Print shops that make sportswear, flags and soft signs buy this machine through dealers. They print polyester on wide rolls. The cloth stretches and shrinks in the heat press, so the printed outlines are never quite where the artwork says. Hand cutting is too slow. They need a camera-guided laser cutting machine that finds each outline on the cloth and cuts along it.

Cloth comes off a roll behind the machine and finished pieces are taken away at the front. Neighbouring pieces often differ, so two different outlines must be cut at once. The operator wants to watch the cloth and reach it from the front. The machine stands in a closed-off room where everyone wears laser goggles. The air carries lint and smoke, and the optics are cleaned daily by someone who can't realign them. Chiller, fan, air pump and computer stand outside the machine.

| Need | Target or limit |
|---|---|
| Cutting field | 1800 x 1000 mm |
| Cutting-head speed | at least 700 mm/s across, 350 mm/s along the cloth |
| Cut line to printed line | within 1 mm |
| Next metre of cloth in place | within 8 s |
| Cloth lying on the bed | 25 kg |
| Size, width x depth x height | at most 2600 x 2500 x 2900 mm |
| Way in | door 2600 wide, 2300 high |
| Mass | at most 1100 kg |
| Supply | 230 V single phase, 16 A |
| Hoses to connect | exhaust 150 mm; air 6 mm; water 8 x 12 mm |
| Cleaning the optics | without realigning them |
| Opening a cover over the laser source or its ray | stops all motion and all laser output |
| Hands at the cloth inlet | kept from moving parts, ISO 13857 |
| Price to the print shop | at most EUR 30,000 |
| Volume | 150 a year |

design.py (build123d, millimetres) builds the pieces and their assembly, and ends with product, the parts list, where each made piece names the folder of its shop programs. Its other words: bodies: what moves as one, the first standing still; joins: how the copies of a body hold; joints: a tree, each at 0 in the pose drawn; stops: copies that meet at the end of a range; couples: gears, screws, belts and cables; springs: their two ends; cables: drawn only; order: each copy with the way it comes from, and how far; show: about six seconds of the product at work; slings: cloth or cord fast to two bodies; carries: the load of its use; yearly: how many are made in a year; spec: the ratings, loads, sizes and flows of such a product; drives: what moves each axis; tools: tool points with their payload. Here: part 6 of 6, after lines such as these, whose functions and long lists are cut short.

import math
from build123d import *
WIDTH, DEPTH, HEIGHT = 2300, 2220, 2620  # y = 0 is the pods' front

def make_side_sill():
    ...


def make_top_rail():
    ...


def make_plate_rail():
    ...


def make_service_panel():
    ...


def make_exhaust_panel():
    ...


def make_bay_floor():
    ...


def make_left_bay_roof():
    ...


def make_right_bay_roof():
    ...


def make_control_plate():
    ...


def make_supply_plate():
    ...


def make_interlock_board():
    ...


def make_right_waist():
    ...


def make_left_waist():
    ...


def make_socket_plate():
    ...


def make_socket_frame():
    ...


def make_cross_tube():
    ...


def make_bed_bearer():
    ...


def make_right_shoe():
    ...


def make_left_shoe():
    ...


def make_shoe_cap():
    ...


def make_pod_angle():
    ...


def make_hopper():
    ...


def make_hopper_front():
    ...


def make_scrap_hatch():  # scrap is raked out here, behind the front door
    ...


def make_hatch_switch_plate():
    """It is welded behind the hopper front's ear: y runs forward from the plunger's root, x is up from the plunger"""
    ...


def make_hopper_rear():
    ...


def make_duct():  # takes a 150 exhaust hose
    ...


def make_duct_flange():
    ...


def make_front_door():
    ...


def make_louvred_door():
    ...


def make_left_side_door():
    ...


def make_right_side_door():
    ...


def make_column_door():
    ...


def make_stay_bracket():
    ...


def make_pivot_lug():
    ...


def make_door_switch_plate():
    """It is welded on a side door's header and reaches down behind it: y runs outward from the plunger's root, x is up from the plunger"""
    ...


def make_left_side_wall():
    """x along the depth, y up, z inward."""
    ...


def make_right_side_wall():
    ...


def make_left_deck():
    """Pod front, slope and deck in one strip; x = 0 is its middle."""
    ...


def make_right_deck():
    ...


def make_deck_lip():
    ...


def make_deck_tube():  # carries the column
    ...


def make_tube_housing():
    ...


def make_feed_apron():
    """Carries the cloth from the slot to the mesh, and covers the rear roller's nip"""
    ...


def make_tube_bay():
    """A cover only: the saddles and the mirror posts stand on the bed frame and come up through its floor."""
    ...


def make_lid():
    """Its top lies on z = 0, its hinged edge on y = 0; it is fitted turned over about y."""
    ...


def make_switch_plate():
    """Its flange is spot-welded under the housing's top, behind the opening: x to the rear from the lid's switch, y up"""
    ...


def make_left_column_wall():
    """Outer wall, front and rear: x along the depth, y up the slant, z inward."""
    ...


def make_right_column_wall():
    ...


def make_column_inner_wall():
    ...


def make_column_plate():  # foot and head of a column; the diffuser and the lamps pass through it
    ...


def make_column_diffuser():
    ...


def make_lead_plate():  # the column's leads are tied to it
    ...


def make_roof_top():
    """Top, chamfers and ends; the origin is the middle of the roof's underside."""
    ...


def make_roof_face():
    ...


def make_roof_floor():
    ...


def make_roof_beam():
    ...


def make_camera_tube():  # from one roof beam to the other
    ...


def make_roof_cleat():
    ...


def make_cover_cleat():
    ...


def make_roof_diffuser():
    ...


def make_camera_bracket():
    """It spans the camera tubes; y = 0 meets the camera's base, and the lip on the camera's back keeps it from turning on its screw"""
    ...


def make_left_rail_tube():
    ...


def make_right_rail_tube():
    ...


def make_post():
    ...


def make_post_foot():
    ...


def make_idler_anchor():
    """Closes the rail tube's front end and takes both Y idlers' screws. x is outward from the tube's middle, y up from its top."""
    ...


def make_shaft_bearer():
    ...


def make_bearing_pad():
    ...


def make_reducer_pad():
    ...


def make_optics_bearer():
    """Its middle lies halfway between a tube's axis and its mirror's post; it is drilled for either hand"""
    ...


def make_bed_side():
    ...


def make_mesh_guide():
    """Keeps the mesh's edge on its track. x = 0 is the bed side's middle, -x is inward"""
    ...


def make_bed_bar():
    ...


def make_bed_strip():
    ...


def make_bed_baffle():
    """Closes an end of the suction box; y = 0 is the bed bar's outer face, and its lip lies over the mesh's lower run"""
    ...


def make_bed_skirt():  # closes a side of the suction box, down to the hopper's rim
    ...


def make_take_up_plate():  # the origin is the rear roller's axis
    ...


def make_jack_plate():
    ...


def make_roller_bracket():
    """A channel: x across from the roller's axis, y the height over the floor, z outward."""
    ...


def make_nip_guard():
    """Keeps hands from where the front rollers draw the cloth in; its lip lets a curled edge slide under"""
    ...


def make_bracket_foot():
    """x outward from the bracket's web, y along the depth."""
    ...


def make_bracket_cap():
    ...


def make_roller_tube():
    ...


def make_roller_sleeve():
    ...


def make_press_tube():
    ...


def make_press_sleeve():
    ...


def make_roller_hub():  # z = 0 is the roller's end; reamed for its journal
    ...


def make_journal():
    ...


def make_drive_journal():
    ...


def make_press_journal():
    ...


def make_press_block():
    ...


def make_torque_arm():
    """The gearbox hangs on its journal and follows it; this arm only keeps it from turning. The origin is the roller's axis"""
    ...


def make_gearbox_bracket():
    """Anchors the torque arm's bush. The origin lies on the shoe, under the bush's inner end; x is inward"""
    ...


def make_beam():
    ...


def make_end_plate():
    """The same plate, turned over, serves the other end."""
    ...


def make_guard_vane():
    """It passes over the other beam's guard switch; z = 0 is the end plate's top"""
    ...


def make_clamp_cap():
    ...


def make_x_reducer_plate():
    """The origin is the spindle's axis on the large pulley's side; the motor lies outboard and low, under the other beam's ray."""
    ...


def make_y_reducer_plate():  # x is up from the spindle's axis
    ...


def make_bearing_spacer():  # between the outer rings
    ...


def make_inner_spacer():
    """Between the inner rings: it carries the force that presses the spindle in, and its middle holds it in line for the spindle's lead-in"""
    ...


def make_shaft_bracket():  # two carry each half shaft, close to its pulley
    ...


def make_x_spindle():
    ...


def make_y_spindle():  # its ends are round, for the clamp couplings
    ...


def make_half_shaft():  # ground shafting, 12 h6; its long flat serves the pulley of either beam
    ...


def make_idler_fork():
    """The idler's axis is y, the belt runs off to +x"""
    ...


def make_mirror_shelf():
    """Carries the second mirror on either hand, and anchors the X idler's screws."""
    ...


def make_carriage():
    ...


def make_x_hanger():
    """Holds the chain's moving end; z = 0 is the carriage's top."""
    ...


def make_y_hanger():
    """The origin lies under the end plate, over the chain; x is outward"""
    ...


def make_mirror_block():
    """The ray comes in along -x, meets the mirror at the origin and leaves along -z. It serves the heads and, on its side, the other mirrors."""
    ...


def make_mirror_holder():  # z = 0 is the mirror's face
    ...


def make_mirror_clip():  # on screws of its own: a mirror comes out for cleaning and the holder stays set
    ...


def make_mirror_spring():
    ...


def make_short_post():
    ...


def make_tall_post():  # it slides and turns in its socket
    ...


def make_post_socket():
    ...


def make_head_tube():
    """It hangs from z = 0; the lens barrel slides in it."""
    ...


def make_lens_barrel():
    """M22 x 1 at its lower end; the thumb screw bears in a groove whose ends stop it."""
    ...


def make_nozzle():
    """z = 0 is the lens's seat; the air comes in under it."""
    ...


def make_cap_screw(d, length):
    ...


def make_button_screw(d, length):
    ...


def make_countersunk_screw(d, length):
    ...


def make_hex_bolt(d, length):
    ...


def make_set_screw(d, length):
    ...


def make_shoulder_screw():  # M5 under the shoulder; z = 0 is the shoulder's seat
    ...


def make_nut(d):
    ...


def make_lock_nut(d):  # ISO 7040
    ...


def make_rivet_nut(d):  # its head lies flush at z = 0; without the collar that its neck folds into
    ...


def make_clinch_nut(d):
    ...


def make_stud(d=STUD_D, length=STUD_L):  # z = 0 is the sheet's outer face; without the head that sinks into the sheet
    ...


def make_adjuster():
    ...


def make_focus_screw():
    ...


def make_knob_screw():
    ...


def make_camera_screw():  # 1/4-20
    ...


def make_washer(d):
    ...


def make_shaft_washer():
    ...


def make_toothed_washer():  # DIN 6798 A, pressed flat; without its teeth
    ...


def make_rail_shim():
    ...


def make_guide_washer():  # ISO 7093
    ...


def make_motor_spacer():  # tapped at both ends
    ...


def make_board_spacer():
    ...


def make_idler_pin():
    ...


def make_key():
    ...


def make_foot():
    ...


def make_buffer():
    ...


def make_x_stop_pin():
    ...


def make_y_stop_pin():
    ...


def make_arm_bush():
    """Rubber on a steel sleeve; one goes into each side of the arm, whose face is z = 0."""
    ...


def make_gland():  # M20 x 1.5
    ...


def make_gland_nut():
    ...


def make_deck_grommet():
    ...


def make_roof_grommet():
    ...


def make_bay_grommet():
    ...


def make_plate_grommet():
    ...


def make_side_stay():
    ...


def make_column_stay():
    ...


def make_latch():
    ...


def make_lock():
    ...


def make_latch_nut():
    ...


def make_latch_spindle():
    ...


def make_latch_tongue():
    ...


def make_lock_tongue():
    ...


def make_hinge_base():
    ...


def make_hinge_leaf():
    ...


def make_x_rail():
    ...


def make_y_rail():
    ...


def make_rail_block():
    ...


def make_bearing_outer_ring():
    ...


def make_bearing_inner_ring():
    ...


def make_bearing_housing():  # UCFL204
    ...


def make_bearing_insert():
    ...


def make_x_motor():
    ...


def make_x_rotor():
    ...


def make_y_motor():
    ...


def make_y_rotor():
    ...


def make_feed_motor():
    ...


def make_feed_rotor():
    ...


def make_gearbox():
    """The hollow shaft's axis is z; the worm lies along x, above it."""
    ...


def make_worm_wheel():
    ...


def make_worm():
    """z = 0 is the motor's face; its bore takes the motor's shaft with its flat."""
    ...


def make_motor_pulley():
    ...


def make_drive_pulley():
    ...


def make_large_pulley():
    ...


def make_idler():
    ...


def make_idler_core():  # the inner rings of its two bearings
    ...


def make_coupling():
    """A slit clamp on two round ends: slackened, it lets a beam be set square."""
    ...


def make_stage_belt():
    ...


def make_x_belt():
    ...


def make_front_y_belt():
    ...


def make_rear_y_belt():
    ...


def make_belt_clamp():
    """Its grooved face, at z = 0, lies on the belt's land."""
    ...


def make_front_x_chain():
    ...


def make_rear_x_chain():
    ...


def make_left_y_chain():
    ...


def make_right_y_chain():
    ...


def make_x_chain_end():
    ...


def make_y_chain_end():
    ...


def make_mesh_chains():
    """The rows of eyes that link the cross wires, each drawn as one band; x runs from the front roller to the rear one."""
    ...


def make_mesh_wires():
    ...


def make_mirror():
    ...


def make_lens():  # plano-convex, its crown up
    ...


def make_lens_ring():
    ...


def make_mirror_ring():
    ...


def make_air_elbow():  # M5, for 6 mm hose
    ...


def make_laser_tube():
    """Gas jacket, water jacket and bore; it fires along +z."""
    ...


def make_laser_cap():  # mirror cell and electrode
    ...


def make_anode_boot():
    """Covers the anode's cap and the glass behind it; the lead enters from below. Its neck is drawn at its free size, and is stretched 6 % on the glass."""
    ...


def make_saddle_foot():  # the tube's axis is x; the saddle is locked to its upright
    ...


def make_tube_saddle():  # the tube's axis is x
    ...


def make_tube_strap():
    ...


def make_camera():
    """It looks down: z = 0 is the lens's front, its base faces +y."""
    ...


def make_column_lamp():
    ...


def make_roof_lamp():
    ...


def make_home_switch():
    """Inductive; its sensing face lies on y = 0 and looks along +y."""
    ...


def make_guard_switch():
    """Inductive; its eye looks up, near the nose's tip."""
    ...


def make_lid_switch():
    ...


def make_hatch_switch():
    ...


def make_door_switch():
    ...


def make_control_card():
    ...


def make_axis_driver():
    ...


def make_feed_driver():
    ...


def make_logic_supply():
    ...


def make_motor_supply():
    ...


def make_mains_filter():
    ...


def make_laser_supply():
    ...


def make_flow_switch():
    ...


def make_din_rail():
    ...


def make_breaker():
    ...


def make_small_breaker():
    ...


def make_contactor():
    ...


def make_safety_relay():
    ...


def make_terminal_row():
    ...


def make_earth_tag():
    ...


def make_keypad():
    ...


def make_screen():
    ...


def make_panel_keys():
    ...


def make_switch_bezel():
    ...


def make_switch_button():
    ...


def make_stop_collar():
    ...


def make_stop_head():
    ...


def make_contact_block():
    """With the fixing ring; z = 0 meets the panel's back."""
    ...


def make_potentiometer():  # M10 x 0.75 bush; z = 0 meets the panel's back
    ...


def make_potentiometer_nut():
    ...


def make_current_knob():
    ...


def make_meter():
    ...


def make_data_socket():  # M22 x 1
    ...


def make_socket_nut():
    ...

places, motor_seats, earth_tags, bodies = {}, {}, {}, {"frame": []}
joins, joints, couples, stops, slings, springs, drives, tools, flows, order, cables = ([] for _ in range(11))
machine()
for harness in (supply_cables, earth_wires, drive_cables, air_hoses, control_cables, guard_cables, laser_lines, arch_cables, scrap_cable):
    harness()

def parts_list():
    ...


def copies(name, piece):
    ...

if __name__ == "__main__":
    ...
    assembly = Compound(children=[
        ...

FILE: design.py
        *copies("Service panel", make_service_panel()),  # Service panel
        *copies("Exhaust panel", make_exhaust_panel()),  # Exhaust panel
        *copies("Clinch nut M4", make_clinch_nut(4)),  # Clinch nut M4
        *copies("Side sill", make_side_sill()),  # Side sill
        *copies("Top rail", make_top_rail()),  # Top rail
        *copies("Rivet nut M6", make_rivet_nut(6)),  # Rivet nut M6
        *copies("Plate rail", make_plate_rail()),  # Plate rail
        *copies("Rivet nut M5", make_rivet_nut(5)),  # Rivet nut M5
        *copies("Bay floor", make_bay_floor()),  # Bay floor
        *copies("White stud", make_stud()),  # White stud
        *copies("Toothed washer", make_toothed_washer()),  # Toothed washer
        *copies("Earth tag", make_earth_tag()),  # Earth tag
        *copies("Nut M5", make_nut(5)),  # Nut M5
        *copies("Left bay roof", make_left_bay_roof()),  # Left bay roof
        *copies("Roof grommet", make_roof_grommet()),  # Roof grommet
        *copies("Right bay roof", make_right_bay_roof()),  # Right bay roof
        *copies("Foot", make_foot()),  # Foot
        *copies("Gland", make_gland()),  # Gland
        *copies("Gland nut", make_gland_nut()),  # Gland nut
        *copies("Front door", make_front_door()),  # Front door
        *copies("Latch", make_latch()),  # Latch
        *copies("Latch spindle", make_latch_spindle()),  # Latch spindle
        *copies("Latch nut", make_latch_nut()),  # Latch nut

        *copies("Shoulder screw", make_shoulder_screw()),  # Shoulder screw
        *copies("Latch tongue", make_latch_tongue()),  # Latch tongue
        *copies("Button screw M4x8", make_button_screw(4, 8)),  # Button screw M4x8
        *copies("Louvred door", make_louvred_door()),  # Louvred door
        *copies("Blue stud", make_stud()),  # Blue stud
        *copies("Supply plate", make_supply_plate()),  # Supply plate
        *copies("Plate grommet", make_plate_grommet()),  # Plate grommet
        *copies("Laser supply", make_laser_supply()),  # Laser supply
        *copies("Flow switch", make_flow_switch()),  # Flow switch
        *copies("Button screw M3x6", make_button_screw(3, 6)),  # Button screw M3x6
        *copies("Cap screw M5x12", make_cap_screw(5, 12)),  # Cap screw M5x12
        *copies("Cap screw M5x16", make_cap_screw(5, 16)),  # Cap screw M5x16
        *copies("Control plate", make_control_plate()),  # Control plate
        *copies("Control card", make_control_card()),  # Control card
        *copies("Axis driver", make_axis_driver()),  # Axis driver
        *copies("Feed driver", make_feed_driver()),  # Feed driver
        *copies("Logic supply", make_logic_supply()),  # Logic supply
        *copies("Motor supply", make_motor_supply()),  # Motor supply
        *copies("Mains filter", make_mains_filter()),  # Mains filter
        *copies("DIN rail", make_din_rail()),  # DIN rail
        *copies("Breaker", make_breaker()),  # Breaker
        *copies("Small breaker", make_small_breaker()),  # Small breaker
        *copies("Contactor", make_contactor()),  # Contactor
        *copies("Terminal row", make_terminal_row()),  # Terminal row
        *copies("Second contactor", make_contactor()),  # Second contactor
        *copies("Safety relay", make_safety_relay()),  # Safety relay
        *copies("Board spacer", make_board_spacer()),  # Board spacer
        *copies("Interlock board", make_interlock_board()),  # Interlock board
        *copies("Cap screw M3x16", make_cap_screw(3, 16)),  # Cap screw M3x16
        *copies("Left waist", make_left_waist()),  # Left waist
        *copies("Clinch nut M6", make_clinch_nut(6)),  # Clinch nut M6
        *copies("Cross tube", make_cross_tube()),  # Cross tube
        *copies("Bed bearer", make_bed_bearer()),  # Bed bearer
        *copies("Right waist", make_right_waist()),  # Right waist
        *copies("Left shoe", make_left_shoe()),  # Left shoe
        *copies("Shoe cap", make_shoe_cap()),  # Shoe cap
        *copies("Right shoe", make_right_shoe()),  # Right shoe
        *copies("Hopper front", make_hopper_front()),  # Hopper front
        *copies("Hopper rear", make_hopper_rear()),  # Hopper rear
        *copies("Hopper", make_hopper()),  # Hopper
        *copies("Hatch switch plate", make_hatch_switch_plate()),  # Hatch switch plate
        *copies("Scrap hatch", make_scrap_hatch()),  # Scrap hatch
        *copies("Hatch switch", make_hatch_switch()),  # Hatch switch
        *copies("Button screw M4x6", make_button_screw(4, 6)),  # Button screw M4x6
        *copies("Pod angle", make_pod_angle()),  # Pod angle
        *copies("Hex bolt M8x12", make_hex_bolt(8, 12)),  # Hex bolt M8x12
        *copies("Socket plate", make_socket_plate()),  # Socket plate
        *copies("Socket frame", make_socket_frame()),  # Socket frame
        *copies("Data socket", make_data_socket()),  # Data socket
        *copies("Socket nut", make_socket_nut()),  # Socket nut
        *copies("Gearbox bracket", make_gearbox_bracket()),  # Gearbox bracket
        *copies("Washer M6", make_washer(6)),  # Washer M6
        *copies("Cap screw M6x12", make_cap_screw(6, 12)),  # Cap screw M6x12
        *copies("Shaft washer", make_shaft_washer()),  # Shaft washer
        *copies("Cap screw M6x20", make_cap_screw(6, 20)),  # Cap screw M6x20
        *copies("Duct", make_duct()),  # Duct
        *copies("Duct flange", make_duct_flange()),  # Duct flange
        *copies("Cap screw M4x8", make_cap_screw(4, 8)),  # Cap screw M4x8
        *copies("Left rail tube", make_left_rail_tube()),  # Left rail tube
        *copies("Bearing pad", make_bearing_pad()),  # Bearing pad
        *copies("Idler anchor", make_idler_anchor()),  # Idler anchor
        *copies("Post", make_post()),  # Post
        *copies("Post foot", make_post_foot()),  # Post foot
        *copies("Bed side", make_bed_side()),  # Bed side
        *copies("Bed skirt", make_bed_skirt()),  # Bed skirt
        *copies("Take-up plate", make_take_up_plate()),  # Take-up plate
        *copies("Jack plate", make_jack_plate()),  # Jack plate
        *copies("Bed bar", make_bed_bar()),  # Bed bar
        *copies("Bed baffle", make_bed_baffle()),  # Bed baffle
        *copies("Bed strip", make_bed_strip()),  # Bed strip
        *copies("Shaft bearer", make_shaft_bearer()),  # Shaft bearer
        *copies("Right rail tube", make_right_rail_tube()),  # Right rail tube
        *copies("Reducer pad", make_reducer_pad()),  # Reducer pad
        *copies("Optics bearer", make_optics_bearer()),  # Optics bearer
        *copies("Rail shim", make_rail_shim()),  # Rail shim
        *copies("Y rail", make_y_rail()),  # Y rail
        *copies("Cap screw M4x20", make_cap_screw(4, 20)),  # Cap screw M4x20
        *copies("Rail block", make_rail_block()),  # Rail block
        *copies("Y stop pin", make_y_stop_pin()),  # Y stop pin
        *copies("Home switch", make_home_switch()),  # Home switch
        *copies("Cap screw M3x10", make_cap_screw(3, 10)),  # Cap screw M3x10
        *copies("Y reducer plate", make_y_reducer_plate()),  # Y reducer plate
        *copies("Bearing outer ring", make_bearing_outer_ring()),  # Bearing outer ring
        *copies("Bearing inner ring", make_bearing_inner_ring()),  # Bearing inner ring
        *copies("Y spindle", make_y_spindle()),  # Y spindle
        *copies("Y motor", make_y_motor()),  # Y motor
        *copies("Y rotor", make_y_rotor()),  # Y rotor
        *copies("Motor pulley", make_motor_pulley()),  # Motor pulley
        *copies("Set screw M4x6", make_set_screw(4, 6)),  # Set screw M4x6
        *copies("Stage belt", make_stage_belt()),  # Stage belt
        *copies("Motor spacer", make_motor_spacer()),  # Motor spacer
        *copies("Cap screw M4x12", make_cap_screw(4, 12)),  # Cap screw M4x12
        *copies("Large pulley", make_large_pulley()),  # Large pulley
        *copies("Washer M4", make_washer(4)),  # Washer M4
        *copies("Cap screw M4x30", make_cap_screw(4, 30)),  # Cap screw M4x30
        *copies("Coupling", make_coupling()),  # Coupling
        *copies("Shaft bracket", make_shaft_bracket()),  # Shaft bracket
        *copies("Half shaft", make_half_shaft()),  # Half shaft
        *copies("Drive pulley", make_drive_pulley()),  # Drive pulley
        *copies("Cap screw M6x60", make_cap_screw(6, 60)),  # Cap screw M6x60
        *copies("Idler fork", make_idler_fork()),  # Idler fork
        *copies("Idler", make_idler()),  # Idler
        *copies("Idler core", make_idler_core()),  # Idler core
        *copies("Idler pin", make_idler_pin()),  # Idler pin
        *copies("Hex bolt M5x30", make_hex_bolt(5, 30)),  # Hex bolt M5x30
        *copies("Roller tube", make_roller_tube()),  # Roller tube
        *copies("Roller hub", make_roller_hub()),  # Roller hub
        *copies("Drive journal", make_drive_journal()),  # Drive journal
        *copies("Journal", make_journal()),  # Journal
        *copies("Roller sleeve", make_roller_sleeve()),  # Roller sleeve
        *copies("Press tube", make_press_tube()),  # Press tube
        *copies("Press journal", make_press_journal()),  # Press journal
        *copies("Press sleeve", make_press_sleeve()),  # Press sleeve
        *copies("Roller bracket", make_roller_bracket()),  # Roller bracket
        *copies("Bearing stud", make_stud(10, 30)),  # Bearing stud
        *copies("Bracket foot", make_bracket_foot()),  # Bracket foot
        *copies("Bracket cap", make_bracket_cap()),  # Bracket cap
        *copies("Bearing housing", make_bearing_housing()),  # Bearing housing
        *copies("Bearing insert", make_bearing_insert()),  # Bearing insert
        *copies("Lock nut M10", make_lock_nut(10)),  # Lock nut M10
        *copies("Set screw M6x6", make_set_screw(6, 6)),  # Set screw M6x6
        *copies("Press block", make_press_block()),  # Press block
        *copies("Knob screw", make_knob_screw()),  # Knob screw
        *copies("Nip guard", make_nip_guard()),  # Nip guard
        *copies("Cap screw M6x16", make_cap_screw(6, 16)),  # Cap screw M6x16
        *copies("Key", make_key()),  # Key
        *copies("Gearbox", make_gearbox()),  # Gearbox
        *copies("Worm wheel", make_worm_wheel()),  # Worm wheel
        *copies("Worm", make_worm()),  # Worm
        *copies("Feed motor", make_feed_motor()),  # Feed motor
        *copies("Feed rotor", make_feed_rotor()),  # Feed rotor
        *copies("Set screw M4x5", make_set_screw(4, 5)),  # Set screw M4x5
        *copies("Torque arm", make_torque_arm()),  # Torque arm
        *copies("Arm bush", make_arm_bush()),  # Arm bush
        *copies("Cap screw M6x45", make_cap_screw(6, 45)),  # Cap screw M6x45
        *copies("Hex bolt M10x70", make_hex_bolt(10, 70)),  # Hex bolt M10x70
        *copies("Button screw M10x35", make_button_screw(10, 35)),  # Button screw M10x35
        *copies("Mesh chains", make_mesh_chains()),  # Mesh chains
        *copies("Mesh wires", make_mesh_wires()),  # Mesh wires
        *copies("Mesh guide", make_mesh_guide()),  # Mesh guide
        *copies("Guide washer", make_guide_washer()),  # Guide washer
        *copies("Cap screw M5x25", make_cap_screw(5, 25)),  # Cap screw M5x25
        *copies("Beam", make_beam()),  # Beam
        *copies("End plate", make_end_plate()),  # End plate
        *copies("X rail", make_x_rail()),  # X rail
        *copies("Cap screw M4x16", make_cap_screw(4, 16)),  # Cap screw M4x16
        *copies("X stop pin", make_x_stop_pin()),  # X stop pin
        *copies("Guard switch", make_guard_switch()),  # Guard switch
        *copies("Cap screw M3x12", make_cap_screw(3, 12)),  # Cap screw M3x12
        *copies("Guard vane", make_guard_vane()),  # Guard vane
        *copies("Cap screw M3x8", make_cap_screw(3, 8)),  # Cap screw M3x8
        *copies("Buffer", make_buffer()),  # Buffer
        *copies("Belt clamp", make_belt_clamp()),  # Belt clamp
        *copies("Front Y belt", make_front_y_belt()),  # Front Y belt
        *copies("Clamp cap", make_clamp_cap()),  # Clamp cap
        *copies("Left Y chain", make_left_y_chain()),  # Left Y chain
        *copies("Y hanger", make_y_hanger()),  # Y hanger
        *copies("Y chain end", make_y_chain_end()),  # Y chain end
        *copies("Rear Y belt", make_rear_y_belt()),  # Rear Y belt
        *copies("Right Y chain", make_right_y_chain()),  # Right Y chain
        *copies("X reducer plate", make_x_reducer_plate()),  # X reducer plate
        *copies("Bearing spacer", make_bearing_spacer()),  # Bearing spacer
        *copies("Inner spacer", make_inner_spacer()),  # Inner spacer
        *copies("X spindle", make_x_spindle()),  # X spindle
        *copies("X motor", make_x_motor()),  # X motor
        *copies("X rotor", make_x_rotor()),  # X rotor
        *copies("Cap screw M4x40", make_cap_screw(4, 40)),  # Cap screw M4x40
        *copies("Cap screw M6x75", make_cap_screw(6, 75)),  # Cap screw M6x75
        *copies("Mirror shelf", make_mirror_shelf()),  # Mirror shelf
        *copies("Short post", make_short_post()),  # Short post
        *copies("Mirror holder", make_mirror_holder()),  # Mirror holder
        *copies("Mirror", make_mirror()),  # Mirror
        *copies("Mirror ring", make_mirror_ring()),  # Mirror ring
        *copies("Mirror clip", make_mirror_clip()),  # Mirror clip
        *copies("Adjuster", make_adjuster()),  # Adjuster
        *copies("Mirror block", make_mirror_block()),  # Mirror block
        *copies("Mirror spring", make_mirror_spring()),  # Mirror spring
        *copies("Cap screw M3x25", make_cap_screw(3, 25)),  # Cap screw M3x25
        *copies("Cap screw M5x60", make_cap_screw(5, 60)),  # Cap screw M5x60
        *copies("Front X chain", make_front_x_chain()),  # Front X chain
        *copies("Carriage", make_carriage()),  # Carriage
        *copies("Head tube", make_head_tube()),  # Head tube
        *copies("Nozzle", make_nozzle()),  # Nozzle
        *copies("Air elbow", make_air_elbow()),  # Air elbow
        *copies("Lens", make_lens()),  # Lens
        *copies("Lens ring", make_lens_ring()),  # Lens ring
        *copies("Lens barrel", make_lens_barrel()),  # Lens barrel
        *copies("Focus screw", make_focus_screw()),  # Focus screw
        *copies("Countersunk screw M4x10", make_countersunk_screw(4, 10)),  # Countersunk screw M4x10
        *copies("X hanger", make_x_hanger()),  # X hanger
        *copies("X chain end", make_x_chain_end()),  # X chain end
        *copies("X belt", make_x_belt()),  # X belt
        *copies("Rear X chain", make_rear_x_chain()),  # Rear X chain
        *copies("Saddle foot", make_saddle_foot()),  # Saddle foot
        *copies("Washer M5", make_washer(5)),  # Washer M5
        *copies("Post socket", make_post_socket()),  # Post socket
        *copies("Tall post", make_tall_post()),  # Tall post
        *copies("Tube housing", make_tube_housing()),  # Tube housing
        *copies("Switch plate", make_switch_plate()),  # Switch plate
        *copies("Lid switch", make_lid_switch()),  # Lid switch
        *copies("Tube bay", make_tube_bay()),  # Tube bay
        *copies("Bay grommet", make_bay_grommet()),  # Bay grommet
        *copies("Left side wall", make_left_side_wall()),  # Left side wall
        *copies("Left deck", make_left_deck()),  # Left deck
        *copies("Deck tube", make_deck_tube()),  # Deck tube
        *copies("Deck lip", make_deck_lip()),  # Deck lip
        *copies("Stay bracket", make_stay_bracket()),  # Stay bracket
        *copies("Pivot lug", make_pivot_lug()),  # Pivot lug
        *copies("Door switch plate", make_door_switch_plate()),  # Door switch plate
        *copies("Door switch", make_door_switch()),  # Door switch
        *copies("Deck grommet", make_deck_grommet()),  # Deck grommet
        *copies("Right side wall", make_right_side_wall()),  # Right side wall
        *copies("Right deck", make_right_deck()),  # Right deck
        *copies("Keypad", make_keypad()),  # Keypad
        *copies("Screen", make_screen()),  # Screen
        *copies("Panel keys", make_panel_keys()),  # Panel keys
        *copies("Stop collar", make_stop_collar()),  # Stop collar
        *copies("Stop head", make_stop_head()),  # Stop head
        *copies("Contact block", make_contact_block()),  # Contact block
        *copies("Start bezel", make_switch_bezel()),  # Start bezel
        *copies("Start button", make_switch_button()),  # Start button
        *copies("Potentiometer", make_potentiometer()),  # Potentiometer
        *copies("Potentiometer nut", make_potentiometer_nut()),  # Potentiometer nut
        *copies("Current knob", make_current_knob()),  # Current knob
        *copies("Meter", make_meter()),  # Meter
        *copies("Switch bezel", make_switch_bezel()),  # Switch bezel
        *copies("Switch button", make_switch_button()),  # Switch button
        *copies("Feed apron", make_feed_apron()),  # Feed apron
        *copies("Tube saddle", make_tube_saddle()),  # Tube saddle
        *copies("Laser tube", make_laser_tube()),  # Laser tube
        *copies("Laser cap", make_laser_cap()),  # Laser cap
        *copies("Anode boot", make_anode_boot()),  # Anode boot
        *copies("Tube strap", make_tube_strap()),  # Tube strap
        *copies("Left side door", make_left_side_door()),  # Left side door
        *copies("Side stay", make_side_stay()),  # Side stay
        *copies("Right side door", make_right_side_door()),  # Right side door
        *copies("Lid", make_lid()),  # Lid
        *copies("Hinge leaf", make_hinge_leaf()),  # Hinge leaf
        *copies("Hinge base", make_hinge_base()),  # Hinge base
        *copies("Left column wall", make_left_column_wall()),  # Left column wall
        *copies("Column plate", make_column_plate()),  # Column plate
        *copies("Column inner wall", make_column_inner_wall()),  # Column inner wall
        *copies("Column diffuser", make_column_diffuser()),  # Column diffuser
        *copies("Column lamp", make_column_lamp()),  # Column lamp
        *copies("Button screw M4x10", make_button_screw(4, 10)),  # Button screw M4x10
        *copies("Nut M4", make_nut(4)),  # Nut M4
        *copies("Right column wall", make_right_column_wall()),  # Right column wall
        *copies("Lead plate", make_lead_plate()),  # Lead plate
        *copies("Roof floor", make_roof_floor()),  # Roof floor
        *copies("Roof beam", make_roof_beam()),  # Roof beam
        *copies("Roof cleat", make_roof_cleat()),  # Roof cleat
        *copies("Camera tube", make_camera_tube()),  # Camera tube
        *copies("Camera bracket", make_camera_bracket()),  # Camera bracket
        *copies("Roof diffuser", make_roof_diffuser()),  # Roof diffuser
        *copies("Roof lamp", make_roof_lamp()),  # Roof lamp
        *copies("Camera", make_camera()),  # Camera
        *copies("Camera screw", make_camera_screw()),  # Camera screw
        *copies("Roof top", make_roof_top()),  # Roof top
        *copies("Roof face", make_roof_face()),  # Roof face
        *copies("Cover cleat", make_cover_cleat()),  # Cover cleat
        *copies("Column door", make_column_door()),  # Column door
        *copies("Column stay", make_column_stay()),  # Column stay
        *copies("Lock", make_lock()),  # Lock
        *copies("Lock spindle", make_latch_spindle()),  # Lock spindle
        *copies("Lock tongue", make_lock_tongue()),  # Lock tongue
    ])


product = {
    "name": "Camera-guided laser cutting machine",
    "yearly": 150,
    "pieces": parts_list(),
    "bodies": bodies,
    "joins": joins,
    "joints": joints,
    "stops": stops,
    "slings": slings,
    "springs": springs,
    "couples": couples,
    "drives": drives,
    "tools": tools,
    # 230 V, 16 A: cord, breaker, filter, terminal row; 2.5 mm2. A 6 A breaker feeds the 24 V supply, and six lamps (72 W) through the light switch.
    # 230 V behind two contactors in series: both motor supplies and both laser supplies.
    # 24 V, 6.5 A: both cards, the panel, four home switches, two guard switches, and the interlock board (fused at 1 A).
    # The interlock board has a terminal and a lead for each link of its chain: stop button, power switch (right), lid, left door, right door, scrap hatch.
    #   The chain holds the safety relay, which the start button (left, momentary) sets only while both contactors' mirror contacts are closed.
    #   The relay then feeds both coils (0.23 A each) and the held rail. Any link that opens cuts all
    #   drives and both rays, and they stay off until the start button is pressed.
    # The held rail also feeds two relays, each through its tube's flow switch. One contact enables the laser supply; the other closes its card's protect
    #   input, so the card halts its job whenever the chain or the water fails, and is homed before it runs again.
    # 48 V, 7.3 A, first supply: drivers X1, Y1 (3 A each) and feed (4.2 A, it runs while the heads stand); second supply: X2, Y2. Four-core leads, 0.75 mm2.
    # Card 1 steps X1, Y1 and the feed, and reads their switches and the panel; card 2 steps X2 and Y2; a link joins them. No brakes, no encoders.
    # X motors, X home and guard switches and the air reach each beam by its Y chain; the air goes on inside the beam and by the X chain to the nozzle.
    # Laser supplies, 28 kV, 28 mA: fired by their card, limited by their knob, enabled by their relay. The red lead, for 40 kV, goes apart from all others to the anode, under its boot;
    #   the cathode returns through the meter. Water runs from the chiller through the tube, and back by the flow switch.
    # The camera's data and 8 V lead runs from the computer up the right column.
    # Earth, 2.5 mm2: from the terminal row to both plates, the cabinet, the waist and the hood; on to the columns, the roof, the lid and the six side doors.
    "cables": cables,
    "order": order,
    "show": [
        {"move": {"feed": 400}, "seconds": 2},
        {"light": True, "seconds": 0.5},
        {"move": {"X1": -700, "Y1": -330, "X2": 400, "Y2": -480}, "seconds": 1.2},
        {"move": {"X1": 220, "Y1": -330, "X2": -520, "Y2": -480}, "seconds": 1.3},
        {"move": {"X1": 220, "Y1": 150, "X2": -520, "Y2": -40}, "seconds": 1.3},
        {"move": {"X1": -700, "Y1": 150, "X2": 400, "Y2": -40}, "seconds": 1.3},
        {"move": {"X1": 0, "Y1": 0, "X2": 0, "Y2": 0}, "seconds": 1},
    ],
    "carries": [{"on": [f"Bed strip-{k + 1}" for k in range(len(places["Bed strip"]))], "newtons": 300}],
    "spec": {"size": [DEPTH, WIDTH, HEIGHT], "grams": 850000, "volts": 230, "watts": 2200, "flows": flows},
}
